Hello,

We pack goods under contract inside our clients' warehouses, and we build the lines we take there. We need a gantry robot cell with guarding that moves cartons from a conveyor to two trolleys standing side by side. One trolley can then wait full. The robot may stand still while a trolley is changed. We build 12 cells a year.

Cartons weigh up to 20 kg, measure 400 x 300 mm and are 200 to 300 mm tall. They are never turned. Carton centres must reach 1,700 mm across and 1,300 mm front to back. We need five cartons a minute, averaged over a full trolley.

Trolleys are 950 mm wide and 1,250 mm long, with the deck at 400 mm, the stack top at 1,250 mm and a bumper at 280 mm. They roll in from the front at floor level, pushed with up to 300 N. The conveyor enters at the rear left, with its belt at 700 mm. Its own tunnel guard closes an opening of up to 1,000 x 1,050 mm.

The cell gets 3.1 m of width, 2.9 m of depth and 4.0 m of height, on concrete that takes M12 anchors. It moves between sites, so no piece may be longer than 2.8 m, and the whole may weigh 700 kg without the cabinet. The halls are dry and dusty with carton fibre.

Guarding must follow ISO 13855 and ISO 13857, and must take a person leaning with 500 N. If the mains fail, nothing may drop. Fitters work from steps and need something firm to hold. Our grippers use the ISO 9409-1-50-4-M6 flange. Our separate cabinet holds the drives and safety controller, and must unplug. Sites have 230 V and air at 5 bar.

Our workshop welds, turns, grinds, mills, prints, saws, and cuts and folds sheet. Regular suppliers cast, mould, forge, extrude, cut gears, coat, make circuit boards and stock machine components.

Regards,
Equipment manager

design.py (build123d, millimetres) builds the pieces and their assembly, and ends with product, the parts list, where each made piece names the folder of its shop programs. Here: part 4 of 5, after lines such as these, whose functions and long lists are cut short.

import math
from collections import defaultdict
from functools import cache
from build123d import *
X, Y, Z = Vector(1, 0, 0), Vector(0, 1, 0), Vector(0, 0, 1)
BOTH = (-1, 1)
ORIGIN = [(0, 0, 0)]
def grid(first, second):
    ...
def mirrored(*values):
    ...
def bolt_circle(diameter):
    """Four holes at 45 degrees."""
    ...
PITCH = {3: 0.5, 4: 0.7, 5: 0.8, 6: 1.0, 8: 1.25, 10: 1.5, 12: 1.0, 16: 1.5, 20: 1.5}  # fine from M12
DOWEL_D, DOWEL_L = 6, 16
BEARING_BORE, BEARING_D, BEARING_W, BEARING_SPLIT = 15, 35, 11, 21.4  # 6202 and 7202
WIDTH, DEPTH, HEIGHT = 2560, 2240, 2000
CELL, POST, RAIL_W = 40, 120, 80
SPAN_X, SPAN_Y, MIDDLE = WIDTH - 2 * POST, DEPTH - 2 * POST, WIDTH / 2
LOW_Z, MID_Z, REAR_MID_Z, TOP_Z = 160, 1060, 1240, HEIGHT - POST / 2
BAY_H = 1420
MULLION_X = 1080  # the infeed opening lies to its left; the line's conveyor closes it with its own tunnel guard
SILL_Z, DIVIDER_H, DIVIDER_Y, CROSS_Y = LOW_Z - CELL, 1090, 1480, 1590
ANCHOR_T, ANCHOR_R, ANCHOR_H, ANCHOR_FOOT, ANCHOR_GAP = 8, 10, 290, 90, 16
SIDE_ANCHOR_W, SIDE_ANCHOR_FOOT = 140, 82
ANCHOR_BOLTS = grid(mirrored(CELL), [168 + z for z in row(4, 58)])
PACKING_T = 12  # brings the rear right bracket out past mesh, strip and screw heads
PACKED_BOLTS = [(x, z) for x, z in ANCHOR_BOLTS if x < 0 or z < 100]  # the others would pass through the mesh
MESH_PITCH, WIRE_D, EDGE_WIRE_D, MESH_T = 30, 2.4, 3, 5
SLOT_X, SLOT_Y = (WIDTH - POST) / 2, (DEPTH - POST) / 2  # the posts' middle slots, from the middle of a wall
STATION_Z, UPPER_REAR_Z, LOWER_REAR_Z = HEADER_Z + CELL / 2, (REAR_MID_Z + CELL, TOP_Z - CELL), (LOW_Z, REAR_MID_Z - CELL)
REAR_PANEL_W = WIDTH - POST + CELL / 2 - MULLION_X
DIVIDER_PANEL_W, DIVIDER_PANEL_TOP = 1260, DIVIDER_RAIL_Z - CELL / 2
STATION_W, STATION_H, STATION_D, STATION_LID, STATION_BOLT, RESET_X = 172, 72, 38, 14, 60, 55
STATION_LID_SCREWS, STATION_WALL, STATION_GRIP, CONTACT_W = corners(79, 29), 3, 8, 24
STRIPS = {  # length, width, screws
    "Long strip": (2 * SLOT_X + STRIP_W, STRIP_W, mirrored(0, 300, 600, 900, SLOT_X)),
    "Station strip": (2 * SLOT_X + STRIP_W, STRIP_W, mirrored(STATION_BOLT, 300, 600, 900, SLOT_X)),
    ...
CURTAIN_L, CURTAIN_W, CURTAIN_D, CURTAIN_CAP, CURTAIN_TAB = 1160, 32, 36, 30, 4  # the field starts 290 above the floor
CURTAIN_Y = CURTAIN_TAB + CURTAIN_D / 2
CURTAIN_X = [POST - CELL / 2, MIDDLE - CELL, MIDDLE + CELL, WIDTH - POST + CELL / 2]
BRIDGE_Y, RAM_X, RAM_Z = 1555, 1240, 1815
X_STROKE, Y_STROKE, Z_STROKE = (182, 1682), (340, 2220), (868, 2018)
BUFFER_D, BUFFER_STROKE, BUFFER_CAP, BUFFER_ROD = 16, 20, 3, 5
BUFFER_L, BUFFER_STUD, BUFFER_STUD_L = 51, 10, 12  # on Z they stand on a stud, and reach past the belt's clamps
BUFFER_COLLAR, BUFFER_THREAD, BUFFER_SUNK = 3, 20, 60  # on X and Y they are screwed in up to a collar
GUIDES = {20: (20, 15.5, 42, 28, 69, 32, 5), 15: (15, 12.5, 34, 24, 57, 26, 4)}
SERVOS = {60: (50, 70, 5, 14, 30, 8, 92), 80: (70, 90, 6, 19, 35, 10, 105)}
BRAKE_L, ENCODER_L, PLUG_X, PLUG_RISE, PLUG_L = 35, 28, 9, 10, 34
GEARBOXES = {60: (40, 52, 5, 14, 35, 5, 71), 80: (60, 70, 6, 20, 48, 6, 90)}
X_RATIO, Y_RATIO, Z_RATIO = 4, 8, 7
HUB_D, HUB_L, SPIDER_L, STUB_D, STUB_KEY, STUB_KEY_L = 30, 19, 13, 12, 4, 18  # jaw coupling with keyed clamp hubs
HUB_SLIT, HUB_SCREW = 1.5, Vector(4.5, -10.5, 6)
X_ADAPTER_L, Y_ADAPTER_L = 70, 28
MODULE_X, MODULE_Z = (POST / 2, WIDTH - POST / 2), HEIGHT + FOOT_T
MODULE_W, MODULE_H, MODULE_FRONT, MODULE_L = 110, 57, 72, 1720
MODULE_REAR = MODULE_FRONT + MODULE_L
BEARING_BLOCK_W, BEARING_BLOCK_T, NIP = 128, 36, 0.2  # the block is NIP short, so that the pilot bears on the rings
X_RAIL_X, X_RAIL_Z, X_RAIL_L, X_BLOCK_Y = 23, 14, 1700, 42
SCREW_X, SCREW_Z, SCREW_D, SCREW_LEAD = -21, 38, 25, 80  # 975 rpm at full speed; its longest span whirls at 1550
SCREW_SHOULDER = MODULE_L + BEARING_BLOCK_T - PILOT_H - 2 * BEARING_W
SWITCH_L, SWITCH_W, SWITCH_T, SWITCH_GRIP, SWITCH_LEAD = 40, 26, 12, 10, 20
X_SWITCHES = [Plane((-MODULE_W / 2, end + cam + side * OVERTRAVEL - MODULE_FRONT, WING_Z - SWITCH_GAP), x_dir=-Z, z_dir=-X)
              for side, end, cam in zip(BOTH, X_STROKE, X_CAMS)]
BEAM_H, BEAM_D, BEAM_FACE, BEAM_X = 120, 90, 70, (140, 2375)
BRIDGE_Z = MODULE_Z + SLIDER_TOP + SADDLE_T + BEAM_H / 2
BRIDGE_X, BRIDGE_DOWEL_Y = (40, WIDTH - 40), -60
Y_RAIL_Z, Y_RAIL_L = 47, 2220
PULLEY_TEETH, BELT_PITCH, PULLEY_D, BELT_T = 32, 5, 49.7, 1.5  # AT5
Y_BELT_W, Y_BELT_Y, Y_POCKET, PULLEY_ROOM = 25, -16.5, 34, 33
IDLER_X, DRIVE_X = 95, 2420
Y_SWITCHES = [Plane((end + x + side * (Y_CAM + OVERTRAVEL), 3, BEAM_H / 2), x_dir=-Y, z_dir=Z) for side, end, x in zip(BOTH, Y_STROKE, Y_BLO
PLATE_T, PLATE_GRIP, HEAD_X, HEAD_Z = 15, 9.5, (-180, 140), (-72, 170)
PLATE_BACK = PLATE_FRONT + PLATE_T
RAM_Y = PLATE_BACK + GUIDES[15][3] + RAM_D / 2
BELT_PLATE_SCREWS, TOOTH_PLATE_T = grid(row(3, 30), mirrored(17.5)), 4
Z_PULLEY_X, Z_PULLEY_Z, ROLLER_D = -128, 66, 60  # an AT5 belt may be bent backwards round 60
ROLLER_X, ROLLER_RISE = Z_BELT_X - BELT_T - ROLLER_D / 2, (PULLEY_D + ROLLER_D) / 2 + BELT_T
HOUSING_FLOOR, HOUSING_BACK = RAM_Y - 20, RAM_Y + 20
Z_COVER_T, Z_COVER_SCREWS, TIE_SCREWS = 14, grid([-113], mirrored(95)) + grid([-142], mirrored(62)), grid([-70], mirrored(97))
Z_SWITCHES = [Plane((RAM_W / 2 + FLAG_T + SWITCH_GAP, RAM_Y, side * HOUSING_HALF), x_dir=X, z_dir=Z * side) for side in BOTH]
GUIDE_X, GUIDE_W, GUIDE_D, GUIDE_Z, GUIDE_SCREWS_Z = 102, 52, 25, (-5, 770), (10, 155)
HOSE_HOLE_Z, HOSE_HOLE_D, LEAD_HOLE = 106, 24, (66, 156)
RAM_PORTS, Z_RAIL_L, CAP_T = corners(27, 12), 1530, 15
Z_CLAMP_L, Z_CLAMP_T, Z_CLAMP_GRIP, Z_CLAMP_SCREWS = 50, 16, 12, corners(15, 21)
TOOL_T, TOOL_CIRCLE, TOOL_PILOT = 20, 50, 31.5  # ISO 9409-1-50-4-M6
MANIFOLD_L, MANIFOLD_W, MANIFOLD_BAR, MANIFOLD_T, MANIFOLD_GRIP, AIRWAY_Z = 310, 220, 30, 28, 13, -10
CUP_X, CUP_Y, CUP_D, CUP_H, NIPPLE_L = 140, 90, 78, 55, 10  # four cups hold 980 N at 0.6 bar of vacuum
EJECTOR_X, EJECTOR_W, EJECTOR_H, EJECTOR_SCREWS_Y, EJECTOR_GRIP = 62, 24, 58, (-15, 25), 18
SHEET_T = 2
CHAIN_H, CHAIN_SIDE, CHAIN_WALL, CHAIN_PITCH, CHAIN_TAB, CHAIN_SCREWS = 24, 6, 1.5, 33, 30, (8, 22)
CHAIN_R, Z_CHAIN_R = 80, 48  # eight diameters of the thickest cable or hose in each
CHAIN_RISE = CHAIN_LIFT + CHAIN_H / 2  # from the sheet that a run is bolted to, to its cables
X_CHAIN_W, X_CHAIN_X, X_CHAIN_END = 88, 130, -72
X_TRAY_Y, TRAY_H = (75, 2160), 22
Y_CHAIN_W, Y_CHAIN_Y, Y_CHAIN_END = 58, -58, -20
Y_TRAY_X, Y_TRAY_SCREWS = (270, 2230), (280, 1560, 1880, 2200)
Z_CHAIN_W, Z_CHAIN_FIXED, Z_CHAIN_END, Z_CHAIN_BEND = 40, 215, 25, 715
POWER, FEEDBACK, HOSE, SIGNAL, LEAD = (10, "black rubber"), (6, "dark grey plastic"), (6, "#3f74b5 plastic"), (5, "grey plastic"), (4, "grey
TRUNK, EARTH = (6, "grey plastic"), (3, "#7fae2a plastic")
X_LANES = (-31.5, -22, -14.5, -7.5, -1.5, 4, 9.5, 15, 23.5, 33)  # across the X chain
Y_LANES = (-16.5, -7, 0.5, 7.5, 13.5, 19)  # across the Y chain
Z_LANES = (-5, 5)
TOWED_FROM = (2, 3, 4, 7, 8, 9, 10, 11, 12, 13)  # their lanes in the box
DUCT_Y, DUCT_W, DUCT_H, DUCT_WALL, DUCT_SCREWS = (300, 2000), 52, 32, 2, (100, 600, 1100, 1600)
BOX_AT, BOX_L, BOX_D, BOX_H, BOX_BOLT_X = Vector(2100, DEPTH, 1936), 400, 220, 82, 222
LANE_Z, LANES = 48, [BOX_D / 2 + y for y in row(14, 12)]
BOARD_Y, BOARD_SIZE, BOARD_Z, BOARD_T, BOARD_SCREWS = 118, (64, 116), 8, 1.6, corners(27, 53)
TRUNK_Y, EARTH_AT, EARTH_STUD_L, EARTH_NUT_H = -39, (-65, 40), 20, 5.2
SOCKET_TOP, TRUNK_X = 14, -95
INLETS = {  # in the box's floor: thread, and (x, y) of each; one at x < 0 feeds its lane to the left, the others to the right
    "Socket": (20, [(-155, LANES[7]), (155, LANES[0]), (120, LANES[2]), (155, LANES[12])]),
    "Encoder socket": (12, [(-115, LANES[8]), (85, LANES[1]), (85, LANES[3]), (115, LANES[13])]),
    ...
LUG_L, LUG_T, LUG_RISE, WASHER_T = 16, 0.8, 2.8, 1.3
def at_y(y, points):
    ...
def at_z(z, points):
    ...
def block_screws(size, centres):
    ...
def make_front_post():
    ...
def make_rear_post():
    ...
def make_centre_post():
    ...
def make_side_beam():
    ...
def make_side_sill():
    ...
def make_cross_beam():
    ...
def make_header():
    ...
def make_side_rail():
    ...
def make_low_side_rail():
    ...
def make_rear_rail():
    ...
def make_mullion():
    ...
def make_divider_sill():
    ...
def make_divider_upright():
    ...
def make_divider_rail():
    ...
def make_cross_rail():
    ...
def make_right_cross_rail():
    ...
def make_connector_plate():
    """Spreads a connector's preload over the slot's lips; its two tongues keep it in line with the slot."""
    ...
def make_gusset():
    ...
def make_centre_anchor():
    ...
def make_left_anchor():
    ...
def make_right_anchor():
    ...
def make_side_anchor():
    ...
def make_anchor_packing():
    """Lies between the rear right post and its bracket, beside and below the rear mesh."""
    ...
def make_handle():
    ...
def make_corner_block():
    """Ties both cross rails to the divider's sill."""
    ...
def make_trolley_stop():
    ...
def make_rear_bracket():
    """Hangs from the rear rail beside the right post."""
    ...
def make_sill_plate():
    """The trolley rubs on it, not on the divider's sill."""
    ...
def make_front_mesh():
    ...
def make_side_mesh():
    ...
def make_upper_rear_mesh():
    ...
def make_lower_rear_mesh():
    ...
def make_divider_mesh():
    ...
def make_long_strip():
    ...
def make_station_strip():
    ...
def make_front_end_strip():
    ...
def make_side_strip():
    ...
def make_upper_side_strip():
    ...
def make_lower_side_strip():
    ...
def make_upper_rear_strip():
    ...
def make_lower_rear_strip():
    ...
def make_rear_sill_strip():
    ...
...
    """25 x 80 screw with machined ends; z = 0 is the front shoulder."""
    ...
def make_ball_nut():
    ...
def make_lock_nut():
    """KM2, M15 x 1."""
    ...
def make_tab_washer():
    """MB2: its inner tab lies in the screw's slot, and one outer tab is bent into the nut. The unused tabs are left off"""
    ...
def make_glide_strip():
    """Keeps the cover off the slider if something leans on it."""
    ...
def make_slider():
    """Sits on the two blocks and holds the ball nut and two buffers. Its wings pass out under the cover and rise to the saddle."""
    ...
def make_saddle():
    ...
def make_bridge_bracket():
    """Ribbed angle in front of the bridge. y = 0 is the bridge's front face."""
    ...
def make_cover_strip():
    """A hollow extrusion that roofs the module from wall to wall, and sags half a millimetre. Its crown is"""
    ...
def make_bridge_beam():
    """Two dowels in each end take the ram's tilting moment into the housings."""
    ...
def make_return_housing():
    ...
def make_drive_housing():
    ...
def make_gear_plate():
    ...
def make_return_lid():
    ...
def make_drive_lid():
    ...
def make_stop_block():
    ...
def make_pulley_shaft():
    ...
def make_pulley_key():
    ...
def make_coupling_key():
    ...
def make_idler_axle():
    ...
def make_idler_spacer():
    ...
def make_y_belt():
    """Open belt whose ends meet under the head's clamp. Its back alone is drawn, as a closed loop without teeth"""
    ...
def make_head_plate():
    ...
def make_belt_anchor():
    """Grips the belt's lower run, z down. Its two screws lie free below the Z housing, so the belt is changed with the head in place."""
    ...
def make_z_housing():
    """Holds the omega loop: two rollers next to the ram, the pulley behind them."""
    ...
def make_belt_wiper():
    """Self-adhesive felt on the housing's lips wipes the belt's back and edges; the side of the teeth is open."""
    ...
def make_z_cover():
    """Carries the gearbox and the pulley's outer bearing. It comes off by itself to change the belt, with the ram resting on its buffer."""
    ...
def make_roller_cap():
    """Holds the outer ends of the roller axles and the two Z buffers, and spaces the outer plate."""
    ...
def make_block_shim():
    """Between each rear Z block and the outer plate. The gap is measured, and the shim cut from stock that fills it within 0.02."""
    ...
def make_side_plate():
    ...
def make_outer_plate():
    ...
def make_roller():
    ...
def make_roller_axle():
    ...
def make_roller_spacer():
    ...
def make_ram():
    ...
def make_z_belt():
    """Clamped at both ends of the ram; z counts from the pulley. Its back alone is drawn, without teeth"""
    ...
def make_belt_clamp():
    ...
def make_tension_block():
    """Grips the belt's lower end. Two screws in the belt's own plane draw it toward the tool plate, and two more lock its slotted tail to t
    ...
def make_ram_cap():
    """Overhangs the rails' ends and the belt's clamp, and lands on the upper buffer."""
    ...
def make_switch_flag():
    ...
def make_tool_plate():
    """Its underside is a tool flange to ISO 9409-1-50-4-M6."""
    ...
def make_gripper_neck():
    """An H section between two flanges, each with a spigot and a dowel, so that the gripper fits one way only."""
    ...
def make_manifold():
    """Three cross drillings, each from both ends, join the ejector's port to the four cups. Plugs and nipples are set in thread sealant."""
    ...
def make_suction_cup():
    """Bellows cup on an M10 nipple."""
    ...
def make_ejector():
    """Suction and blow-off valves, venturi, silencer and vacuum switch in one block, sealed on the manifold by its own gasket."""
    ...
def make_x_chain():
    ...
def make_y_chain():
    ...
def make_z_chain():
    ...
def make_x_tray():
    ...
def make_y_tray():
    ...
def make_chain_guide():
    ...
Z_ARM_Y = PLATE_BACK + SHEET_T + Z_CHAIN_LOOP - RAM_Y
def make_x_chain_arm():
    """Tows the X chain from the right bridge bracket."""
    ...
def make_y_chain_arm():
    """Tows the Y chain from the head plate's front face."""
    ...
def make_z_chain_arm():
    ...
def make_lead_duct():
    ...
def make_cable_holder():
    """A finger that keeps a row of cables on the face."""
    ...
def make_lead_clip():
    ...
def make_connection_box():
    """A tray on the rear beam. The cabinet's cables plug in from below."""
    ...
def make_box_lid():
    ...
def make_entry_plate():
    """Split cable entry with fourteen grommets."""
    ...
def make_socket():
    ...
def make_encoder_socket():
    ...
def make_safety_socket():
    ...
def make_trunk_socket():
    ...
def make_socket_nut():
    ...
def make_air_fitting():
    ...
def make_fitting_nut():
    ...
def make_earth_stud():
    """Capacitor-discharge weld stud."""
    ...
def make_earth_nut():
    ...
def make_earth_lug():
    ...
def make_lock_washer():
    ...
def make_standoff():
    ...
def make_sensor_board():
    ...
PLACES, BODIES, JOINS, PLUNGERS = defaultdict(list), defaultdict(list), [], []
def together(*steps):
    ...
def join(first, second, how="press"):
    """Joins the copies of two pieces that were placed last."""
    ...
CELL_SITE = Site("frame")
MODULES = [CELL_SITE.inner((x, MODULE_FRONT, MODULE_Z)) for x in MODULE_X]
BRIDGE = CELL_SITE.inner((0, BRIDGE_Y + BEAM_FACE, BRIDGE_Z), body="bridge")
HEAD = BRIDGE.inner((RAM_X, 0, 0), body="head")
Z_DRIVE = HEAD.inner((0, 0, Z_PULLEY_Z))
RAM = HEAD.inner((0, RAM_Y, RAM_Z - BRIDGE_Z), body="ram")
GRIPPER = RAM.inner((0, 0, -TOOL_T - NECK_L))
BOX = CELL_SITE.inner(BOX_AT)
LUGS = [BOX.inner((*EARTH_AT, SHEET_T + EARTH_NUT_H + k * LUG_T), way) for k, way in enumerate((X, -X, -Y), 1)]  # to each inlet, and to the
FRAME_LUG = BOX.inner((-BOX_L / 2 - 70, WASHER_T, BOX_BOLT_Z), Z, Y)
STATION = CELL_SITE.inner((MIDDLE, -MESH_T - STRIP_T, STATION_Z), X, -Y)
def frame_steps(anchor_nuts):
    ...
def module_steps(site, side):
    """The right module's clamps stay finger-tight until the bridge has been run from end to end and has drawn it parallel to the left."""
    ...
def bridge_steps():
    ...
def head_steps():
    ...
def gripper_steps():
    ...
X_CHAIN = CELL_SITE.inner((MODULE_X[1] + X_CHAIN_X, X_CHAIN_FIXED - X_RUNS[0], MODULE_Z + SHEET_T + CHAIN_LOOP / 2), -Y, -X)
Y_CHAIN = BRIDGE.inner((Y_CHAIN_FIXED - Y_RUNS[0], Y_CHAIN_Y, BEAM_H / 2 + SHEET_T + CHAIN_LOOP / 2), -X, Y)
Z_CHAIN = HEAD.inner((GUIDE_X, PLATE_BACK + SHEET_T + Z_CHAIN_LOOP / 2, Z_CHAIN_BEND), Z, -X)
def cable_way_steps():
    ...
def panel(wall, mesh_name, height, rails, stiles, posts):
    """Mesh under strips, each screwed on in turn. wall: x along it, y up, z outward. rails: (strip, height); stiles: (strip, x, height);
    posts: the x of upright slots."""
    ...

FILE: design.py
def guard_steps():
    cell = CELL_SITE
    z, posts = (TOP_Z + STATION_Z) / 2, mirrored(SLOT_X)
    front = cell.inner((MIDDLE, 0, 0), X, -Y)
    steps = panel(front, "Front mesh", z, [("Long strip", TOP_Z), ("Station strip", STATION_Z)], [("Front end strip", x, z) for x in posts], posts)
    z, ends = sum(LOWER_REAR_Z) / 2, mirrored(REAR_PANEL_W / 2)
    steps += panel(cell.inner((MULLION_X + REAR_PANEL_W / 2, DEPTH, 0), -X, Y), "Lower rear mesh", z, grid(["Rear sill strip"], LOWER_REAR_Z[::-1]),
                   [("Lower rear strip", x, z) for x in ends], ends[:1])
    z = sum(UPPER_REAR_Z) / 2
    steps += panel(cell.inner((MIDDLE, DEPTH, 0), -X, Y), "Upper rear mesh", z, grid(["Long strip"], UPPER_REAR_Z[::-1]),
                   [("Upper rear strip", x, z) for x in posts], posts)
    upper, lower, posts = (TOP_Z + MID_Z) / 2, (MID_Z + LOW_Z) / 2, mirrored(SLOT_Y)
    for x, outward in ((0, -X), (WIDTH, X)):
        stiles = [(name, y, z) for name, z in (("Upper side strip", upper), ("Lower side strip", lower)) for y in posts]
        steps += panel(cell.inner((x, DEPTH / 2, 0), Z.cross(outward), outward), "Side mesh", (TOP_Z + LOW_Z) / 2,
                       [("Side strip", z) for z in (TOP_Z, MID_Z, LOW_Z)], stiles, posts)
    z = (DIVIDER_PANEL_TOP + SILL_Z) / 2
    steps += panel(cell.inner((MIDDLE + CELL / 2, DIVIDER_Y - CELL / 2 - DIVIDER_PANEL_W / 2, 0), Y, X), "Divider mesh", z,
                   [("Divider strip", SILL_Z), ("Divider strip", DIVIDER_PANEL_TOP)], [("Divider end strip", DIVIDER_PANEL_W / 2, z)], [])

    face, resets = STATION.inner((0, 0, STATION_D + STATION_LID)), at_z(0, grid(mirrored(RESET_X), [0]))
    return steps + [
        STATION.put("Station base"), STATION.screws("Cap screw M6x20", at_z(STATION_WALL, grid(mirrored(STATION_BOLT), [0])), Z, 70),
        together(STATION.put("Station lid", [(0, 0, STATION_D)]), face.put("Stop collar"), face.put("Stop button", body="stop button"),
                 face.put("Reset bezel", resets), face.put("Reset button", resets)),
        STATION.screws("Cap screw M4x16", at_z(STATION_D + STATION_GRIP, STATION_LID_SCREWS), Z)]


def curtain_steps():
    cell, steps = CELL_SITE, []
    for x, toward in zip(CURTAIN_X, (X, -X, X, -X)):
        curtain, long = cell.inner((x, POST + CURTAIN_Y, BAY_H - CURTAIN_L + CURTAIN_CAP)), CURTAIN_L - 2 * CURTAIN_CAP
        turn, caps = [Plane(ORIGIN[0], x_dir=toward, z_dir=Z)], [Plane(ORIGIN[0], x_dir=-X, z_dir=-Z), Plane.XY.offset(long)]
        low, high = grid([0], (-CURTAIN_CAP - CELL / 2, long + CURTAIN_CAP + CELL / 2))
        steps += curtain.hammer_nuts(at_y(-CURTAIN_Y, [low]), Y, Z) + curtain.hammer_nuts(at_y(-CURTAIN_Y, [high]), Y, X if abs(x - MIDDLE) < POST else Z)
        steps += [together(curtain.put("Curtain bar", turn, toward), curtain.put("Curtain window", turn), curtain.put("Curtain cap", caps)),
                  curtain.screws("Button screw M6x12", at_y(CURTAIN_TAB - CURTAIN_Y, [low, high]), Y, 150)]
    return steps


def anchor_steps():
    """The nuts slide into the posts first; the brackets go on last, over the guards. Corner pairs are MIG welded."""
    nuts, brackets = [], []
    posts = (("Left anchor", (MODULE_X[0], 0, 0), X, -1, 0), ("Right anchor", (MODULE_X[1], 0, 0), X, 1, 0),
             ("Right anchor", (MODULE_X[0], DEPTH, 0), -X, 1, 0), ("Left anchor", (MODULE_X[1], DEPTH, 0), -X, -1, PACKING_T),
             ("Centre anchor", (MIDDLE, 0, 0), X, 0, 0))
    for piece, origin, x_dir, lap, packing in posts:
        face = CELL_SITE.inner(origin, x_dir)
        site = face.inner((0, -packing, 0))
        bolt, bolts = ("Long anchor bolt", PACKED_BOLTS) if packing else ("Anchor bolt", ANCHOR_BOLTS)
        nuts.append(face.put("Slot nut", [Plane(p, x_dir=X, z_dir=-Y) for p in at_y(0, bolts)], Z, HEIGHT))
        if packing:
            brackets.append(face.put("Anchor packing", way=-Y))
        steps = [site.put(piece, way=-Y)]
        if lap:
            steps.append(site.put("Side anchor", [Plane((lap * (POST / 2 + ANCHOR_GAP), SIDE_ANCHOR_W / 2, 0), x_dir=Y * lap, z_dir=Z)], Y))
            join("Side anchor", piece, "weld")
            steps = site.aside(f"corner anchor {len(nuts)}", steps, -Y, 200)
        brackets += [*steps, site.screws(bolt, at_y(-ANCHOR_T, bolts), -Y, 40)]
    return nuts, brackets


def order():
    nuts, brackets = anchor_steps()
    return [*frame_steps(nuts), *module_steps(MODULES[0], "left"), *module_steps(MODULES[1], "right"), *bridge_steps(), *head_steps(),
            *gripper_steps(), *curtain_steps(), *guard_steps(), *cable_way_steps(), *brackets]


# ---------------------------------------------------------------- cables

def on(site, *points):
    return [(site.body, site.at(p), None) for p in points]


def through_chain(site, across, radius=CHAIN_R):
    return [(site.body, site.at((radius, side * radius, across)), radius) for side in BOTH]


def cable(kind, way):
    """A cable along straight runs, with a bend of over three diameters at each corner."""
    d, finish = kind
    runs = [(b[1] - a[1]).normalized() for a, b in zip(way, way[1:])]
    through = [(way[0][0], way[0][1], runs[0])]
    for (body, corner, radius), before, after in zip(way[1:], runs, runs[1:]):
        reach = (radius or 3.3 * d) * math.tan(math.radians(before.get_angle(after)) / 2)
        for point, heading in ((corner - before * reach, before), (corner + after * reach, after)):
            if (point - through[-1][1]).length > 0.5:
                through.append((body, point, heading))
    through.append((way[-1][0], way[-1][1], runs[-1]))
    return {"d": d, "finish": finish, "through": [[body, tuple(point), tuple(heading)] for body, point, heading in through]}


def from_box(lane, side):
    """From the lane's inlet on that side, or else from its plug on the board, out through the entry plate."""
    y = LANES[lane]
    x = next((x for _, spots in INLETS.values() for x, at in spots if at == y and x * side > 0), 0)
    return on(BOX, (x, y, SOCKET_TOP if x else BOARD_Z + BOARD_T), (x, y, LANE_Z), (side * (BOX_L / 2 + 45), y, LANE_Z))


def to_bridge(k):
    """From the box along the tray and through the X chain."""
    start = from_box(TOWED_FROM[k], 1)
    lane, y, z = X_CHAIN.plane.origin.X + X_LANES[k], start[-1][1].Y, start[-1][1].Z
    tray = on(CELL_SITE, (lane, y, z), (lane, X_TRAY_Y[1] + 20, X_CHAIN.plane.origin.Z - CHAIN_R))
    return start[:-1] + tray + through_chain(X_CHAIN, -X_LANES[k]), lane


def cables():
    found, towed_z, tray_z = [], X_CHAIN.plane.origin.Z + CHAIN_R - BRIDGE_Z, BEAM_H / 2 + SHEET_T + CHAIN_RISE
    top_z, plug_60, u_turn, bridge_end = tray_z + 2 * CHAIN_R, 30 + PLUG_RISE, 7 * POWER[0], BRIDGE_X[1] + 25
    x_plug_y = MODULE_REAR + BEARING_BLOCK_T + X_ADAPTER_L + GEARBOXES[60][6] + SERVOS[60][6]
    x_plug_z, beam_z = MODULE_Z + SCREW_Z + plug_60, HEIGHT + POWER[0] / 2

    def along_rear_beam(lane, to_x):
        start, y = from_box(lane, -1), DEPTH - 88 + 10 * lane
        out = start[-1][1]
        return start + on(CELL_SITE, (out.X - 70, out.Y, beam_z), (out.X - 260, y, beam_z), (to_x, y, beam_z))

    def to_x_servo(x):
        return on(CELL_SITE, (x, x_plug_y + BRAKE_L + ENCODER_L + 25, x_plug_z), (x, x_plug_y, x_plug_z))

    def to_head(k):
        (way, lane), y = to_bridge(k), Y_CHAIN_Y + Y_LANES[k]
        return way + on(BRIDGE, (lane, y, towed_z), (bridge_end, y, tray_z)) + through_chain(Y_CHAIN, Y_LANES[k]), y

    for k, (kind, plug) in enumerate(zip((POWER, FEEDBACK), (-PLUG_X, PLUG_X))):
        x = MODULE_X[0] + SCREW_X - plug  # left X servo
        found.append(cable(kind, along_rear_beam(7 + k, x) + to_x_servo(x)))
        x = MODULE_X[1] + SCREW_X + plug  # right X servo
        found.append(cable(kind, from_box(k, 1) + on(CELL_SITE, (x, DEPTH + LANES[k], beam_z + 5), (x, DEPTH - 25, beam_z + 5)) + to_x_servo(x)))
        (way, lane), y = to_bridge(8 + k), -BEAM_D - Y_ADAPTER_L - GEARBOXES[60][6] - SERVOS[60][6]  # Y servo
        turn, x, z = y - 45 - 15 * k, DRIVE_X - plug, towed_z + u_turn
        found.append(cable(kind, way + on(BRIDGE, (lane, -70, towed_z), (lane, -70, z), (lane, turn, z), (x + 80, turn, plug_60), (x, turn, plug_60), (x, y, plug_60))))
        (way, y), x, z = to_head(k), Z_PULLEY_X + plug, Z_PULLEY_Z + 40 + PLUG_RISE  # Z servo
        end, over, held = HOUSING_BACK + Z_COVER_T + GEARBOXES[80][6] + SERVOS[80][6] - PLUG_L, top_z + u_turn, HEAD_Z[1] + POWER[0] / 2
        found.append(cable(kind, way + on(HEAD, (48, y, top_z), (48, y, over), (x, y, over), (x, -6, over), (x, -6, held), (x, 160, held), (x, 235, z), (x, end, z))))
    for k, kind in enumerate((HOSE, SIGNAL)):  # ejector
        (way, y), across = to_head(2 + k), Z_LANES[k]
        x, leg, z = GUIDE_X + across, Z_ARM_Y - CHAIN_RISE, 42 - 20 * k
        way += on(HEAD, (x, y, top_z), (x, y, HOSE_HOLE_Z), (x, PLATE_BACK + SHEET_T + CHAIN_RISE, HOSE_HOLE_Z)) + through_chain(Z_CHAIN, -across, Z_CHAIN_R)
        found.append(cable(kind, way + on(RAM, (x, leg, -TOOL_T)) + on(GRIPPER, (x, leg, z), (EJECTOR_X + EJECTOR_W / 2, leg, z))))
    for k, plane in enumerate(Z_SWITCHES[::-1]):  # Z limit switches
        way, y = to_head(5 - k)
        end = plane.origin + plane.z_dir * SWITCH_T / 2 + (SWITCH_LEAD, -SWITCH_L / 2, Z_PULLEY_Z)
        over = [(end.X, y, top_z), (end.X, -10, top_z), (end.X, 15, end.Z)]
        under = [(LEAD_HOLE[0], y, top_z), (LEAD_HOLE[0], y, LEAD_HOLE[1]), (LEAD_HOLE[0], end.Y - 16, LEAD_HOLE[1]), end - Y * 16]
        found.append(cable(LEAD, way + on(HEAD, *(under if k else over), end)))
    for k, plane in enumerate(Y_SWITCHES):  # Y limit switches; the left one's lead passes the right switch and goes on in the clips
        (way, lane), end = to_bridge(6 + k), plane.from_local_coords((SWITCH_LEAD, SWITCH_L / 2, SWITCH_T / 2))
        y = end.Y - (0 if k else 10.5)
        past = [] if k else [(Y_TRAY_X[1] + 60, y, end.Z), (Y_TRAY_X[1] + 15, end.Y, end.Z)]
        found.append(cable(LEAD, way + on(BRIDGE, (lane, y, towed_z), (bridge_end, y, end.Z), *past, end)))

    duct_z = HEIGHT - CELL / 2 - DUCT_H / 2 + 5

    def through_duct(lane):
        across = POST + DUCT_W - 6 - 6 * lane
        return along_rear_beam(lane, across) + on(CELL_SITE, (across, DEPTH - POST - 20, beam_z), (across, DUCT_Y[1] + 20, duct_z)), across

    for lane, plane, side in zip((5, 6), X_SWITCHES, (1, -1)):  # X limit switches
        (way, x), end = through_duct(lane), MODULES[0].at(plane.origin + (-SWITCH_T / 2, side * SWITCH_L / 2, -SWITCH_LEAD))
        y = end.Y + 16 * side
        found.append(cable(LEAD, way + on(CELL_SITE, (x, y, duct_z), (x, y, beam_z), (end.X, y, beam_z), (end.X, y, end.Z), end)))
    header_z, curtain_y = BAY_H + RAIL_W + 3.5, POST + CURTAIN_Y
    for lane, x in enumerate([*CURTAIN_X, MIDDLE + MESH_PITCH]):  # light curtains and station
        (way, across), y = through_duct(lane), POST - 8 - 7 * lane
        bend = min(x, WIDTH - POST - CELL)
        way += on(CELL_SITE, (across, y + 170, duct_z))
        way += on(CELL_SITE, (POST + 4, y, 1720), (POST + 4, y, header_z), (bend, y, header_z)) if lane else on(CELL_SITE, (x, curtain_y, 1720))
        if x in CURTAIN_X:
            way += on(CELL_SITE, *[(at, curtain_y, header_z) for at in sorted({bend, x}) if lane], (x, curtain_y, BAY_H + 8))
        else:
            way += on(CELL_SITE, (x, 50, header_z), (x, 15, 1560)) + on(STATION, (MESH_PITCH, 1560 - STATION_Z, STATION_D / 2), (MESH_PITCH, 0, STATION_D / 2), (CONTACT_W / 2, 0, STATION_D / 2))
        found.append(cable(SIGNAL, way))
    trunk_y, inside_z = BOARD_Y + TRUNK_Y, BOX_H - 18
    found.append(cable(TRUNK, on(BOX, (0, trunk_y, BOARD_Z + BOARD_T), (0, trunk_y, inside_z), (TRUNK_X, trunk_y, inside_z), (TRUNK_X, trunk_y, SOCKET_TOP))))
    tail = [(-LUG_L, 0, LUG_RISE), (-2 * LUG_L, 0, LUG_RISE)]
    out = FRAME_LUG.at(tail[1]) - BOX_AT
    ends = [on(BOX, (side * 120, y - 12, 34), (x - side * 5, y - 6, 34), (x - side * 5, y - 6, SOCKET_TOP)) for side, (x, y) in zip(BOTH, INLETS["Socket"][1])]
    ends.append(on(BOX, (EARTH_AT[0], LANES[-1], 34), (EARTH_AT[0] - 40, LANES[-1], LANE_Z), (out.X, LANES[-1], LANE_Z), (out.X, LANES[-1], out.Z)) + on(FRAME_LUG, *tail[::-1]))
    for lug, end in zip(LUGS, ends):
        found.append(cable(EARTH, on(lug, *tail, (-2 * LUG_L, 0, end[0][1].Z - lug.plane.origin.Z)) + end))
    return found


if __name__ == "__main__":
    ORDER = order()

    def copies(name, piece):
        return [place * piece for place in PLACES[name]]

    assembly = Compound(children=[
        *copies("Slot nut", make_slot_nut()),  # Slot nut
        *copies("Left anchor", make_left_anchor()),  # Left anchor
        *copies("Side anchor", make_side_anchor()),  # Side anchor
        *copies("Anchor packing", make_anchor_packing()),  # Anchor packing
        *copies("Anchor bolt", make_anchor_bolt()),  # Anchor bolt
        *copies("Long anchor bolt", make_long_anchor_bolt()),  # Long anchor bolt
        *copies("Right anchor", make_right_anchor()),  # Right anchor
        *copies("Centre anchor", make_centre_anchor()),  # Centre anchor
        *copies("Front post", make_front_post()),  # Front post
        *copies("Rear post", make_rear_post()),  # Rear post
        *copies("Cross rail", make_cross_rail()),  # Cross rail
        *copies("Right cross rail", make_right_cross_rail()),  # Right cross rail
        *copies("Low side rail", make_low_side_rail()),  # Low side rail
        *copies("Side beam", make_side_beam()),  # Side beam
        *copies("Side sill", make_side_sill()),  # Side sill
        *copies("Connector plate", make_connector_plate()),  # Connector plate
        *copies("Side rail", make_side_rail()),  # Side rail
        *copies("Mullion", make_mullion()),  # Mullion
        *copies("Rear rail", make_rear_rail()),  # Rear rail
        *copies("Divider sill", make_divider_sill()),  # Divider sill
        *copies("Divider upright", make_divider_upright()),  # Divider upright
        *copies("Divider rail", make_divider_rail()),  # Divider rail
        *copies("Centre post", make_centre_post()),  # Centre post
        *copies("Header", make_header()),  # Header
        *copies("Cross beam", make_cross_beam()),  # Cross beam
        *copies("Hammer nut", make_hammer_nut()),  # Hammer nut
        *copies("Gusset", make_gusset()),  # Gusset
        *copies("Handle", make_handle()),  # Handle
        *copies("Lead duct", make_lead_duct()),  # Lead duct
        *copies("Cable holder", make_cable_holder()),  # Cable holder
        *copies("Corner block", make_corner_block()),  # Corner block
        *copies("Trolley stop", make_trolley_stop()),  # Trolley stop
        *copies("Rear bracket", make_rear_bracket()),  # Rear bracket
        *copies("Sill plate", make_sill_plate()),  # Sill plate
        *copies("X rail", make_x_rail()),  # X rail
        *copies("Module body", make_module_body()),  # Module body
        *copies("X block", make_x_block()),  # X block
        *copies("Slider", make_slider()),  # Slider
        *copies("Ball screw", make_ball_screw()),  # Ball screw
        *copies("Ball nut", make_ball_nut()),  # Ball nut
        *copies("Bearing block", make_bearing_block()),  # Bearing block
        *copies("Inner ring", make_inner_ring()),  # Inner ring
        *copies("Outer ring", make_outer_ring()),  # Outer ring
        *copies("Thrust inner ring", make_thrust_inner_ring()),  # Thrust inner ring
        *copies("Thrust outer ring", make_thrust_outer_ring()),  # Thrust outer ring
        *copies("Wide inner ring", make_wide_inner_ring()),  # Wide inner ring
        *copies("Wide outer ring", make_wide_outer_ring()),  # Wide outer ring
        *copies("Tab washer", make_tab_washer()),  # Tab washer
        *copies("Lock nut", make_lock_nut()),  # Lock nut
        *copies("Driven hub", make_driven_hub()),  # Driven hub
        *copies("Glide strip", make_glide_strip()),  # Glide strip
        *copies("End plate", make_end_plate()),  # End plate
        *copies("X gearbox case", make_x_gearbox_case()),  # X gearbox case
        *copies("X gearbox carrier", make_x_gearbox_carrier()),  # X gearbox carrier
        *copies("X gearbox sun", make_x_gearbox_sun()),  # X gearbox sun
        *copies("Driving hub", make_driving_hub()),  # Driving hub
        *copies("Spider", make_spider()),  # Spider
        *copies("Coupling housing", make_coupling_housing()),  # Coupling housing
        *copies("Servo case", make_servo_case()),  # Servo case
        *copies("Servo rotor", make_servo_rotor()),  # Servo rotor
        *copies("Servo brake", make_servo_brake()),  # Servo brake
        *copies("Servo encoder", make_servo_encoder()),  # Servo encoder
        *copies("Buffer", make_buffer()),  # Buffer
        *copies("Buffer plunger", make_buffer_plunger()),  # Buffer plunger
        *copies("Cover strip", make_cover_strip()),  # Cover strip
        *copies("Dowel", make_dowel()),  # Dowel
        *copies("Saddle", make_saddle()),  # Saddle
        *copies("Limit switch", make_limit_switch()),  # Limit switch
        *copies("Module foot", make_module_foot()),  # Module foot
        *copies("Module clamp", make_module_clamp()),  # Module clamp
        *copies("Tray foot", make_tray_foot()),  # Tray foot
        *copies("Belt anchor", make_belt_anchor()),  # Belt anchor
        *copies("Y tooth plate", make_y_tooth_plate()),  # Y tooth plate
        *copies("Bridge beam", make_bridge_beam()),  # Bridge beam
        *copies("Y rail", make_y_rail()),  # Y rail
        *copies("Y block", make_y_block()),  # Y block
        *copies("Return housing", make_return_housing()),  # Return housing
        *copies("Drive housing", make_drive_housing()),  # Drive housing
        *copies("Pulley shaft", make_pulley_shaft()),  # Pulley shaft
        *copies("Pulley key", make_pulley_key()),  # Pulley key
        *copies("Y pulley", make_y_pulley()),  # Y pulley
        *copies("Coupling key", make_coupling_key()),  # Coupling key
        *copies("Idler pulley", make_idler_pulley()),  # Idler pulley
        *copies("Idler axle", make_idler_axle()),  # Idler axle
        *copies("Circlip", make_circlip()),  # Circlip
        *copies("Idler spacer", make_idler_spacer()),  # Idler spacer
        *copies("Y belt", make_y_belt()),  # Y belt
        *copies("Drive lid", make_drive_lid()),  # Drive lid
        *copies("Return lid", make_return_lid()),  # Return lid
        *copies("Stop block", make_stop_block()),  # Stop block
        *copies("Short buffer", make_short_buffer()),  # Short buffer
        *copies("Short buffer plunger", make_short_buffer_plunger()),  # Short buffer plunger
        *copies("Y gearbox case", make_y_gearbox_case()),  # Y gearbox case
        *copies("Y gearbox carrier", make_y_gearbox_carrier()),  # Y gearbox carrier
        *copies("Y gearbox sun", make_y_gearbox_sun()),  # Y gearbox sun
        *copies("Gear plate", make_gear_plate()),  # Gear plate
        *copies("Bridge bracket", make_bridge_bracket()),  # Bridge bracket
        *copies("Ram", make_ram()),  # Ram
        *copies("Z rail", make_z_rail()),  # Z rail
        *copies("Z block", make_z_block()),  # Z block
        *copies("Ram cap", make_ram_cap()),  # Ram cap
        *copies("Tool plate", make_tool_plate()),  # Tool plate
        *copies("Switch flag", make_switch_flag()),  # Switch flag
        *copies("Head plate", make_head_plate()),  # Head plate
        *copies("Side plate", make_side_plate()),  # Side plate
        *copies("Z housing", make_z_housing()),  # Z housing
        *copies("Belt wiper", make_belt_wiper()),  # Belt wiper
        *copies("Roller axle", make_roller_axle()),  # Roller axle
        *copies("Roller", make_roller()),  # Roller
        *copies("Roller spacer", make_roller_spacer()),  # Roller spacer
        *copies("Z cover", make_z_cover()),  # Z cover
        *copies("Roller cap", make_roller_cap()),  # Roller cap
        *copies("Block shim", make_block_shim()),  # Block shim
        *copies("Z gearbox case", make_z_gearbox_case()),  # Z gearbox case
        *copies("Z gearbox carrier", make_z_gearbox_carrier()),  # Z gearbox carrier
        *copies("Z gearbox sun", make_z_gearbox_sun()),  # Z gearbox sun
        *copies("Z pulley", make_z_pulley()),  # Z pulley
        *copies("Z servo case", make_z_servo_case()),  # Z servo case
        *copies("Z servo rotor", make_z_servo_rotor()),  # Z servo rotor
        *copies("Z servo brake", make_z_servo_brake()),  # Z servo brake
        *copies("Z servo encoder", make_z_servo_encoder()),  # Z servo encoder
        *copies("Outer plate", make_outer_plate()),  # Outer plate
        *copies("Z belt", make_z_belt()),  # Z belt
        *copies("Z tooth plate", make_z_tooth_plate()),  # Z tooth plate
        *copies("Belt clamp", make_belt_clamp()),  # Belt clamp
        *copies("Tension plate", make_tension_plate()),  # Tension plate
        *copies("Tension block", make_tension_block()),  # Tension block
        *copies("Manifold", make_manifold()),  # Manifold
        *copies("Suction cup", make_suction_cup()),  # Suction cup
        *copies("Ejector", make_ejector()),  # Ejector
        *copies("Gripper neck", make_gripper_neck()),  # Gripper neck
        *copies("Curtain bar", make_curtain_bar()),  # Curtain bar
        *copies("Curtain window", make_curtain_window()),  # Curtain window
        *copies("Curtain cap", make_curtain_cap()),  # Curtain cap
        *copies("Long strip", make_long_strip()),  # Long strip
        *copies("Station strip", make_station_strip()),  # Station strip
        *copies("Front end strip", make_front_end_strip()),  # Front end strip
        *copies("Front mesh", make_front_mesh()),  # Front mesh
        *copies("Rear sill strip", make_rear_sill_strip()),  # Rear sill strip
        *copies("Lower rear strip", make_lower_rear_strip()),  # Lower rear strip
        *copies("Lower rear mesh", make_lower_rear_mesh()),  # Lower rear mesh
        *copies("Upper rear strip", make_upper_rear_strip()),  # Upper rear strip
        *copies("Upper rear mesh", make_upper_rear_mesh()),  # Upper rear mesh
        *copies("Side strip", make_side_strip()),  # Side strip
        *copies("Upper side strip", make_upper_side_strip()),  # Upper side strip
        *copies("Lower side strip", make_lower_side_strip()),  # Lower side strip
        *copies("Side mesh", make_side_mesh()),  # Side mesh
        *copies("Divider strip", make_divider_strip()),  # Divider strip
        *copies("Divider end strip", make_divider_end_strip()),  # Divider end strip
        *copies("Divider mesh", make_divider_mesh()),  # Divider mesh
        *copies("Station base", make_station_base()),  # Station base
        *copies("Station lid", make_station_lid()),  # Station lid
        *copies("Stop collar", make_stop_collar()),  # Stop collar
        *copies("Stop button", make_stop_button()),  # Stop button
        *copies("Reset bezel", make_reset_bezel()),  # Reset bezel
        *copies("Reset button", make_reset_button()),  # Reset button
        *copies("X tray", make_x_tray()),  # X tray
        *copies("X chain arm", make_x_chain_arm()),  # X chain arm
        *copies("X chain", make_x_chain()),  # X chain
        *copies("Locking nut", make_locking_nut()),  # Locking nut
        *copies("Y tray", make_y_tray()),  # Y tray
        *copies("Y chain arm", make_y_chain_arm()),  # Y chain arm
        *copies("Y chain", make_y_chain()),  # Y chain
        *copies("Chain guide", make_chain_guide()),  # Chain guide
        *copies("Z chain arm", make_z_chain_arm()),  # Z chain arm
        *copies("Z chain", make_z_chain()),  # Z chain
        *copies("Lead clip", make_lead_clip()),  # Lead clip
        *copies("Lock washer", make_lock_washer()),  # Lock washer
        *copies("Earth lug", make_earth_lug()),  # Earth lug
        *copies("Connection box", make_connection_box()),  # Connection box
        *copies("Earth stud", make_earth_stud()),  # Earth stud
        *copies("Clinch nut", make_clinch_nut()),  # Clinch nut
        *copies("Standoff", make_standoff()),  # Standoff
        *copies("Sensor board", make_sensor_board()),  # Sensor board
        *copies("Socket", make_socket()),  # Socket
        *copies("Socket nut", make_socket_nut()),  # Socket nut
        *copies("Encoder socket", make_encoder_socket()),  # Encoder socket
        *copies("Safety socket", make_safety_socket()),  # Safety socket
        *copies("Trunk socket", make_trunk_socket()),  # Trunk socket
        *copies("Air fitting", make_air_fitting()),  # Air fitting
        *copies("Fitting nut", make_fitting_nut()),  # Fitting nut
        *copies("Earth nut", make_earth_nut()),  # Earth nut
        *copies("Entry plate", make_entry_plate()),  # Entry plate
        *copies("Box lid", make_box_lid()),  # Box lid
        *copies("Button screw M4x8", make_button_screw(4, 8)),  # Button screw M4x8
        *copies("Button screw M4x10", make_button_screw(4, 10)),  # Button screw M4x10
        *copies("Button screw M4x12", make_button_screw(4, 12)),  # Button screw M4x12
        *copies("Button screw M6x12", make_button_screw(6, 12)),  # Button screw M6x12
        *copies("Button screw M6x16", make_button_screw(6, 16)),  # Button screw M6x16
        *copies("Button screw M8x30", make_button_screw(8, 30)),  # Button screw M8x30
        *copies("Cap screw M3x6", make_cap_screw(3, 6)),  # Cap screw M3x6
        *copies("Cap screw M3x12", make_cap_screw(3, 12)),  # Cap screw M3x12
        *copies("Cap screw M3x16", make_cap_screw(3, 16)),  # Cap screw M3x16
        *copies("Cap screw M4x10", make_cap_screw(4, 10)),  # Cap screw M4x10
        *copies("Cap screw M4x12", make_cap_screw(4, 12)),  # Cap screw M4x12
        *copies("Cap screw M4x16", make_cap_screw(4, 16)),  # Cap screw M4x16
        *copies("Cap screw M4x20", make_cap_screw(4, 20)),  # Cap screw M4x20
        *copies("Cap screw M4x25", make_cap_screw(4, 25)),  # Cap screw M4x25
        *copies("Cap screw M5x12", make_cap_screw(5, 12)),  # Cap screw M5x12
        *copies("Cap screw M5x16", make_cap_screw(5, 16)),  # Cap screw M5x16
        *copies("Cap screw M5x20", make_cap_screw(5, 20)),  # Cap screw M5x20
        *copies("Cap screw M5x25", make_cap_screw(5, 25)),  # Cap screw M5x25
        *copies("Cap screw M5x30", make_cap_screw(5, 30)),  # Cap screw M5x30
        *copies("Cap screw M5x40", make_cap_screw(5, 40)),  # Cap screw M5x40
        *copies("Cap screw M5x65", make_cap_screw(5, 65)),  # Cap screw M5x65
        *copies("Cap screw M5x80", make_cap_screw(5, 80)),  # Cap screw M5x80
        *copies("Cap screw M6x16", make_cap_screw(6, 16)),  # Cap screw M6x16
        *copies("Cap screw M6x20", make_cap_screw(6, 20)),  # Cap screw M6x20
        *copies("Cap screw M6x25", make_cap_screw(6, 25)),  # Cap screw M6x25
        *copies("Cap screw M6x30", make_cap_screw(6, 30)),  # Cap screw M6x30
        *copies("Cap screw M6x35", make_cap_screw(6, 35)),  # Cap screw M6x35
        *copies("Cap screw M6x50", make_cap_screw(6, 50)),  # Cap screw M6x50
        *copies("Cap screw M6x80", make_cap_screw(6, 80)),  # Cap screw M6x80
        *copies("Plug M10x10", make_set_screw(10, 10)),  # Plug M10x10
    ])

    ANODISED, STAINLESS, YELLOW, BLACK = "aluminium", "stainless steel", "#f2cf05 paint", "black plastic"

    def made(material, finish, *names):
        return {name: {"folder": name.lower().replace(" ", "_"), "material": material, "finish": finish} for name in names}

    def unit(sold_as, **parts):
        """The parts of one bought unit, each as (finish, material, grams, threads ...)."""
        return {name.replace("_", " "): {"bought": sold_as, "finish": finish, "material": material, **({"grams": grams} if grams else {}),
                                         **({"threads": sum(threads, [])} if threads else {})}
                for name, (finish, material, grams, *threads) in parts.items()}

    def thread(size, points, way, depth, male=False, pitch=None):
        return [{"male": male, "d": size, "pitch": pitch or PITCH[size], "from": tuple(Vector(p)), "to": tuple(Vector(p) + way * depth)} for p in points]

    def guide(axis, size, length):
        holes = thread(GUIDES[size][6], at_z(GUIDES[size][3], block_screws(size, [(0, 0)])), -Z, 8)
        return unit(f"linear guide size {size}, rail {length} long with two ball blocks",
                    **{f"{axis}_rail": ("steel", "bearing steel 100Cr6", None), f"{axis}_block": ("steel", "bearing steel 100Cr6", {20: 240, 15: 150}[size], holes)})

    def reducer(axis, size, ratio, grams):
        _, circle, screw, _, _, _, long = GEARBOXES[size]
        holes = thread(screw, at_z(0, bolt_circle(circle)), -Z, 11) + thread(screw, at_z(-long, bolt_circle(SERVOS[size][1])), Z, 14)
        return unit(f"planetary gearbox size {size}, {ratio}:1, with clamp hub",
                    **{f"{axis}_gearbox_case": ("#55585b paint", "steel C45", 0.7 * grams, holes),
                       f"{axis}_gearbox_carrier": ("steel", "steel C45", 0.22 * grams), f"{axis}_gearbox_sun": ("steel", "steel C45", 0.08 * grams)})

    def socket(size, grams):
        return "nickel", "brass C360", grams, thread(size, ORIGIN, Z, SOCKET_TOP, True)

    def spin(name, parent, site, point):
        return {"name": name, "type": "hinge", "on": parent, "moves": name, "at": tuple(site.at(point)), "axis": tuple(Y)}

    def slide(name, parent, body, axis, stroke, place):
        return {"name": name, "type": "slide", "on": parent, "moves": body, "at": tuple(HEAD.at((0, 0, 0))), "axis": tuple(axis), "range": [end - place for end in stroke]}

    def geared(rotor, output, axis, ratio, copy=1):
        return {"follows": rotor, "drive": output, "ratio": ratio, "between": [f"{axis} gearbox sun-{copy}", f"{axis} gearbox carrier-{copy}"], "unit": True}

    STANDARDS = {"Cap screw": "ISO4762", "Button screw": "ISO7380", "Plug": "ISO4026"}
    RING, PLUNGER = ("steel", "bearing steel 100Cr6", None), ("steel", "hardened shaft steel", None)
    CLAMP_HUB = ("steel", "steel C45", None, thread(3, [(-HUB_SLIT / 2, HUB_SCREW.Y, HUB_SCREW.Z)], -X, 9))
    PULLEY_TURN = 360 / (PULLEY_TEETH * BELT_PITCH)  # degrees a millimetre

    product = {
        "name": "Gantry robot cell with guarding",
        "yearly": 12,
        "pieces": {
            **made("aluminium 6063-T6", ANODISED, "Front post", "Rear post", "Centre post", "Side beam", "Cross beam", "Header", "Side rail",
                   "Low side rail", "Rear rail", "Mullion", "Divider sill", "Divider upright", "Divider rail", "Cross rail", "Right cross rail",
                   "Side sill", "Module body", "Cover strip", "Bridge beam", "Ram"),
            **made("aluminium 6061-T6", ANODISED, "Handle", "Corner block", "Module foot", "Tray foot", "Module clamp", "End plate", "Bearing block",
                   "Coupling housing", "Slider", "Saddle", "Bridge bracket", "Return housing", "Drive housing", "Gear plate", "Return lid",
                   "Drive lid", "Stop block", "Head plate", "Belt anchor", "Z housing", "Z cover", "Side plate", "Outer plate", "Roller",
                   "Roller cap", "Belt clamp", "Tension block", "Switch flag", "Ram cap", "Tool plate", "Gripper neck", "Manifold"),
            **made("stainless steel 303", STAINLESS, "Pulley shaft", "Idler axle", "Idler spacer", "Roller axle", "Roller spacer"),
            **made("stainless steel 304", STAINLESS, *STRIPS, "Trolley stop", "Rear bracket", "Sill plate", "Block shim", "X tray", "Y tray",
                   "Chain guide", "X chain arm", "Y chain arm", "Z chain arm", "Connection box", "Box lid"),
            **made("mild steel S235", YELLOW, "Centre anchor", "Left anchor", "Right anchor", "Side anchor", "Anchor packing"),
            **made("FR4", "green plastic", "Sensor board"),
            **{name: {"bought": f"{standard} {name.split()[-1]}", "finish": STAINLESS} for name in PLACES for kind, standard in STANDARDS.items() if name.startswith(kind)},
            "Cap screw M5x16": {"bought": "ISO4762 M5x16 12.9", "finish": "blackened steel"},  # the class that the size 20 rails ask for
            "Anchor bolt": {"bought": "ISO4017 M8x18", "finish": YELLOW},
            "Long anchor bolt": {"bought": "ISO4017 M8x30", "finish": YELLOW},
            **unit(f"hardened dowel pin ISO 8734 {DOWEL_D} m6 x {DOWEL_L}", Dowel=("steel", "bearing steel 100Cr6", None)),
            "Standoff": {"bought": f"STANDOFF M3x{BOARD_Z}", "finish": STAINLESS, "material": "stainless steel 420"},  # hardened, for stainless sheet
            "Earth nut": {"bought": "ISO4032 M6", "finish": STAINLESS},
            **unit("earth weld stud ISO 13918 PT M6x20", Earth_stud=(STAINLESS, "stainless steel 304", None, thread(6, [(0, 0, LUG_T)], Z, EARTH_STUD_L - LUG_T, True))),
            **unit("crimp ring lug M6, 2.5 mm2", Earth_lug=("nickel", "copper", None)),
            **unit("serrated contact lock washer 6.1 x 14 x 1.3", Lock_washer=(STAINLESS, "stainless spring steel 301", None)),
            "Fitting nut": {"bought": "ISO4035 M12x1"},
            "Socket nut": {"bought": "ISO4035 M20x1.5"},
            "Locking nut": {"bought": "ISO10511 M4", "finish": STAINLESS},
            "Clinch nut": {"bought": "CLINCH M4", "finish": STAINLESS, "material": "stainless steel 420"},  # hardened, for stainless sheet
            "Circlip": {"bought": "circlip DIN 472 35 x 1.5", "finish": "blackened steel", "material": "spring steel", "flexible": True},
            "Inner ring": {"bought": "BEARING 6202"},
            "Outer ring": {"bought": "BEARING 6202"},
            **unit("hammer nut M6 for slot 8", Hammer_nut=("zinc steel", "mild steel S235", None, thread(6, [(0, 0, -1)], -Z, 8.5))),
            **unit("sealed angular contact ball bearing 7202, 15 x 35 x 11, matched for light preload", Thrust_inner_ring=RING, Thrust_outer_ring=RING),
            **unit("sealed ball bearing 61906, 30 x 47 x 9", Wide_inner_ring=RING, Wide_outer_ring=RING),
            **unit("standard connector plate for slot 8", Connector_plate=("zinc steel", "steel C45", None)),
            **unit("T-slot nut M8 with spring ball for slot 8", Slot_nut=("zinc steel", "mild steel S235", None, thread(8, [(0, 0, -0.5)], -Z, 10.5))),
            **unit("die-cast gusset 80 x 80 x 40", Gusset=("#2b2c2e paint", "aluminium A380", None)),
            **{name: {"bought": f"galvanised welded wire mesh {MESH_PITCH} x {MESH_PITCH} x {WIRE_D} with twin edge wires, {name.lower()} panel", "finish": "zinc steel", "material": "mild steel S235"}
               for name in PLACES if name.endswith("mesh")},
            **unit("safety light curtain type 4, 1100 field, 24 V 0.1 A", Curtain_bar=(YELLOW, "aluminium 6063-T6", 970),
                   Curtain_window=(BLACK, "PC", None), Curtain_cap=(BLACK, "PA6-GF30", None)),
            **unit("push-button enclosure base, three ways", Station_base=("#45464a plastic", "PC V0", None, thread(4, at_z(STATION_D, STATION_LID_SCREWS), -Z, 12))),
            **unit("control station lid with two-channel emergency stop switch and two reset switches, 24 V 3 A", Station_lid=("#c3c9cb plastic", "PC V0", 180),
                   Stop_collar=("#f2cf05 plastic", "PC", None), Stop_button=("#d9483b plastic", "PC", None),
                   Reset_bezel=(BLACK, "PC", None), Reset_button=("#f5e04a plastic", "PC", None)),
            **guide("X", 20, X_RAIL_L), **guide("Y", 20, Y_RAIL_L), **guide("Z", 15, Z_RAIL_L),
            **unit(f"ball screw {SCREW_D} x {SCREW_LEAD} with flanged nut and machined ends", Ball_nut=("steel", "bearing steel 100Cr6", None),
                   Ball_screw=("steel", "hardened shaft steel", None, thread(15, [(0, 0, SCREW_SHOULDER + 2 * BEARING_W - 1)], Z, 7, True, 1))),
            **unit("tab washer MB2", Tab_washer=("steel", "steel DC01", None)),
            **unit("self-adhesive nylon glide tape 12 x 1", Glide_strip=("white plastic", "PA6", None)),
            **unit("lock nut KM2 M15x1", Lock_nut=("steel", "steel C45", None, thread(15, ORIGIN, Z, 5, pitch=1))),
            **unit("AC servo motor 230 V 400 W, 1.27 N m to 3000 rpm, 5000 rpm at most, SIL 2 multi-turn absolute encoder, 24 V brake 1.3 N m",
                   Servo_case=("#232427 paint", "aluminium A380", 850), Servo_rotor=("steel", "steel C45", 330),
                   Servo_brake=("#232427 paint", "steel C45", 400), Servo_encoder=(BLACK, "PBT-GF30", 120)),
            **unit("AC servo motor 230 V 750 W, 2.39 N m, 3000 rpm, SIL 2 multi-turn absolute encoder, 24 V brake 3.8 N m", Z_servo_case=("#232427 paint", "aluminium A380", 1600),
                   Z_servo_rotor=("steel", "steel C45", 750), Z_servo_brake=("#232427 paint", "steel C45", 700), Z_servo_encoder=(BLACK, "PBT-GF30", 150)),
            **reducer("X", 60, X_RATIO, 900), **reducer("Y", 60, Y_RATIO, 900), **reducer("Z", 80, Z_RATIO, 2100),
            **unit("jaw coupling clamp hub size 14, steel, bore 14 with keyway", Driving_hub=CLAMP_HUB),
            **unit("jaw coupling clamp hub size 14, steel, bore 12 with keyway", Driven_hub=CLAMP_HUB),
            **unit("jaw coupling spider size 14, 98 Shore A", Spider=("#c0281e plastic", "TPU", None)),
            **unit("parallel key DIN 6885 A 6x6x20", Pulley_key=("steel", "steel C45", None)),
            **unit(f"parallel key DIN 6885 A 4x4x{STUB_KEY_L}", Coupling_key=("steel", "steel C45", None)),
            **unit("timing pulley 32 AT5 for a 25 belt, bore 20 with keyway", Y_pulley=(ANODISED, "aluminium 7075-T6", None)),
            **unit("timing pulley 32 AT5 for a 32 belt, with two hubs 30 m5, bore 20 with keyway", Z_pulley=("blackened steel", "steel C45", None)),
            **unit("timing idler pulley 32 AT5 for a 25 belt, bore 35 with circlip groove", Idler_pulley=(ANODISED, "aluminium 7075-T6", None)),
            **unit("toothed belt 25 AT5 with steel cord", Y_belt=("black rubber", "TPU", 420)),
            "Z belt": {"bought": "toothed belt 32 AT5 with steel cord, open", "finish": "black rubber", "material": "TPU", "grams": 190, "flexible": True},
            **unit("self-adhesive slotted felt wiper for a 32 belt", Belt_wiper=("felt", "felt", None)),
            **unit("belt clamp plate 25 AT5", Y_tooth_plate=(ANODISED, "aluminium 6061-T6", None)),
            **unit("belt clamp plate 32 AT5", Z_tooth_plate=(ANODISED, "aluminium 6061-T6", None)),
            **unit("belt tension plate 32 AT5, tapped M4", Tension_plate=("zinc steel", "steel C45", None, thread(4, at_z(0, Z_CLAMP_SCREWS), Z, TOOTH_PLATE_T))),
            **unit(f"hydraulic shock absorber with return spring, stroke {BUFFER_STROKE}, 80 J in an emergency stop, on an M10 stud", Buffer_plunger=PLUNGER,
                   Buffer=("blackened steel", "steel C45", None, thread(BUFFER_STUD, ORIGIN, -Z, BUFFER_STUD_L, True))),
            **unit(f"hydraulic shock absorber with return spring, stroke {BUFFER_STROKE}, 80 J in an emergency stop, M16x1.5", Short_buffer_plunger=PLUNGER,
                   Short_buffer=("blackened steel", "steel C45", None, thread(BUFFER_D, ORIGIN, -Z, BUFFER_THREAD, True))),
            **unit("inductive proximity sensor 40 x 26 x 12, 5 mm on all metals, PNP NC, 24 V 10 mA", Limit_switch=("#8d959b plastic", "PBT-GF30", 30)),
            **unit(f"bellows suction cup {CUP_D} with M10 nipple", Suction_cup=("#c9ccce plastic", "silicone", 80, thread(10, ORIGIN, Z, NIPPLE_L, True))),
            **unit("compact vacuum ejector with normally open suction valve, non-return valve, normally closed blow-off valve and vacuum switch, 24 V 4 W", Ejector=(BLACK, "PA6-GF30", 190)),
            **{f"{axis} chain": {"bought": f"energy chain {CHAIN_H} x {width} R{radius} with strain relief end brackets", "finish": BLACK, "material": "PA6", "flexible": True}
               for axis, width, radius in (("X", X_CHAIN_W, CHAIN_R), ("Y", Y_CHAIN_W, CHAIN_R), ("Z", Z_CHAIN_W, Z_CHAIN_R))},
            **unit(f"cable duct {DUCT_W} x {DUCT_H}", Lead_duct=("#b9bcbe plastic", "PVC", None)),
            **unit("one-sided cable holder for nine cables", Cable_holder=("#b9bcbe plastic", "PA6", None)),
            **unit("self-adhesive cable clip 4", Lead_clip=("#b9bcbe plastic", "PA6", None)),
            **unit("split cable entry plate with fourteen grommets and strain relief", Entry_plate=(BLACK, "PA6", None)),
            **unit("screened M23 motor power inlet connector, 5 pins and earth, 630 V 28 A", Socket=socket(20, 90)),
            **unit("screened M12 connector, 8 pins, X-coded, 48 V 0.5 A", Encoder_socket=socket(12, 20)),
            **unit("screened M12 connector, 8 pins, A-coded, 30 V 2 A", Safety_socket=socket(12, 20)),
            **unit("screened M12 connector, 12 pins, A-coded, 30 V 1.5 A", Trunk_socket=socket(12, 20)),
            **unit("bulkhead push-in air fitting 6, M12x1", Air_fitting=("nickel", "brass C360", None, thread(12, ORIGIN, Z, SOCKET_TOP, True, 1))),
        },
        "bodies": {"frame": [], **{body: names for body, names in BODIES.items() if body != "frame"}},
        # Screws on the modules and on all that moves, buffers and tension screws too, are set in medium thread locker.
        "joins": JOINS,
        "joints": [
            slide("X", "frame", "bridge", Y, X_STROKE, BRIDGE_Y), slide("Y", "bridge", "head", X, Y_STROKE, RAM_X), slide("Z", "head", "ram", Z, Z_STROKE, RAM_Z),
            *[spin(f"{side} {part}", "frame", site, (SCREW_X, MODULE_L + y, SCREW_Z)) for side, site in zip(("left", "right"), MODULES)
              for part, y in (("screw", 22), ("rotor", 200))],
            spin("Y pulley", "bridge", BRIDGE, (DRIVE_X, Y_BELT_Y, 0)), spin("Y rotor", "bridge", BRIDGE, (DRIVE_X, -220, 0)),
            spin("Y idler", "bridge", BRIDGE, (IDLER_X, Y_BELT_Y, 0)),
            spin("Z pulley", "head", Z_DRIVE, (Z_PULLEY_X, RAM_Y, 0)), spin("Z rotor", "head", Z_DRIVE, (Z_PULLEY_X, 260, 0)),
            spin("lower roller", "head", Z_DRIVE, (ROLLER_X, RAM_Y, -ROLLER_RISE)), spin("upper roller", "head", Z_DRIVE, (ROLLER_X, RAM_Y, ROLLER_RISE)),
            {"name": "stop button", "type": "slide", "on": "frame", "moves": "stop button", "at": tuple(STATION.at((0, 0, STATION_D))), "axis": tuple(Y), "range": [0, 4]},
            *PLUNGERS,
        ],
        "couples": [
            *[{"follows": f"{side} screw", "drive": "X", "ratio": -360 / SCREW_LEAD, "between": [f"Ball screw-{n}", f"Ball nut-{n}"], "unit": True}
              for n, side in enumerate(("left", "right"), 1)],
            geared("left rotor", "left screw", "X", X_RATIO), geared("right rotor", "right screw", "X", X_RATIO, 2),
            {"follows": "Y pulley", "drive": "Y", "ratio": -PULLEY_TURN, "between": ["Y pulley-1", "Y tooth plate-1"], "belt": "Y belt-1"},
            {"follows": "Y idler", "drive": "Y pulley", "between": ["Idler pulley-1", "Y pulley-1"], "belt": "Y belt-1"},
            geared("Y rotor", "Y pulley", "Y", Y_RATIO),
            {"follows": "Z pulley", "drive": "Z", "ratio": PULLEY_TURN, "between": ["Z pulley-1", "Z tooth plate-1"], "belt": "Z belt-1"},
            geared("Z rotor", "Z pulley", "Z", Z_RATIO),
        ],
        "slings": [["X chain-1", "frame", "bridge"], ["Y chain-1", "bridge", "head"], ["Z chain-1", "head", "ram"], ["Z belt-1", "head", "ram"]],
        # With 20 kg at 3 m/s2, X asks 470 N, Y 230 N and Z 490 N. The servo drives limit the peaks of Y and Z to what the coupling
        # and the belt's teeth bear. At full speed the X servos turn 3900 rpm and give 520 N, the Y servo 4200 rpm and 270 N.
        # The spring-applied brakes hold 820 N on X, 410 N on Y and 1040 N on Z.
        "drives": [  # X has two servos, geared together electronically, with half of the force each; only the left is named
            {"joint": "X", "by": ["Servo case-1", "Servo rotor-1"], "rated": 680, "peak": 2040, "speed": 1300, "brake": True},
            {"joint": "Y", "by": ["Servo case-3", "Servo rotor-3"], "rated": 375, "peak": 600, "speed": 1400, "brake": True},
            {"joint": "Z", "by": ["Z servo case-1", "Z servo rotor-1"], "rated": 620, "peak": 1100, "speed": 1100, "brake": True},
        ],
        "tools": [{"on": "Manifold-1", "at": tuple(GRIPPER.at((0, 0, -MANIFOLD_T))), "payload_kg": 20}],
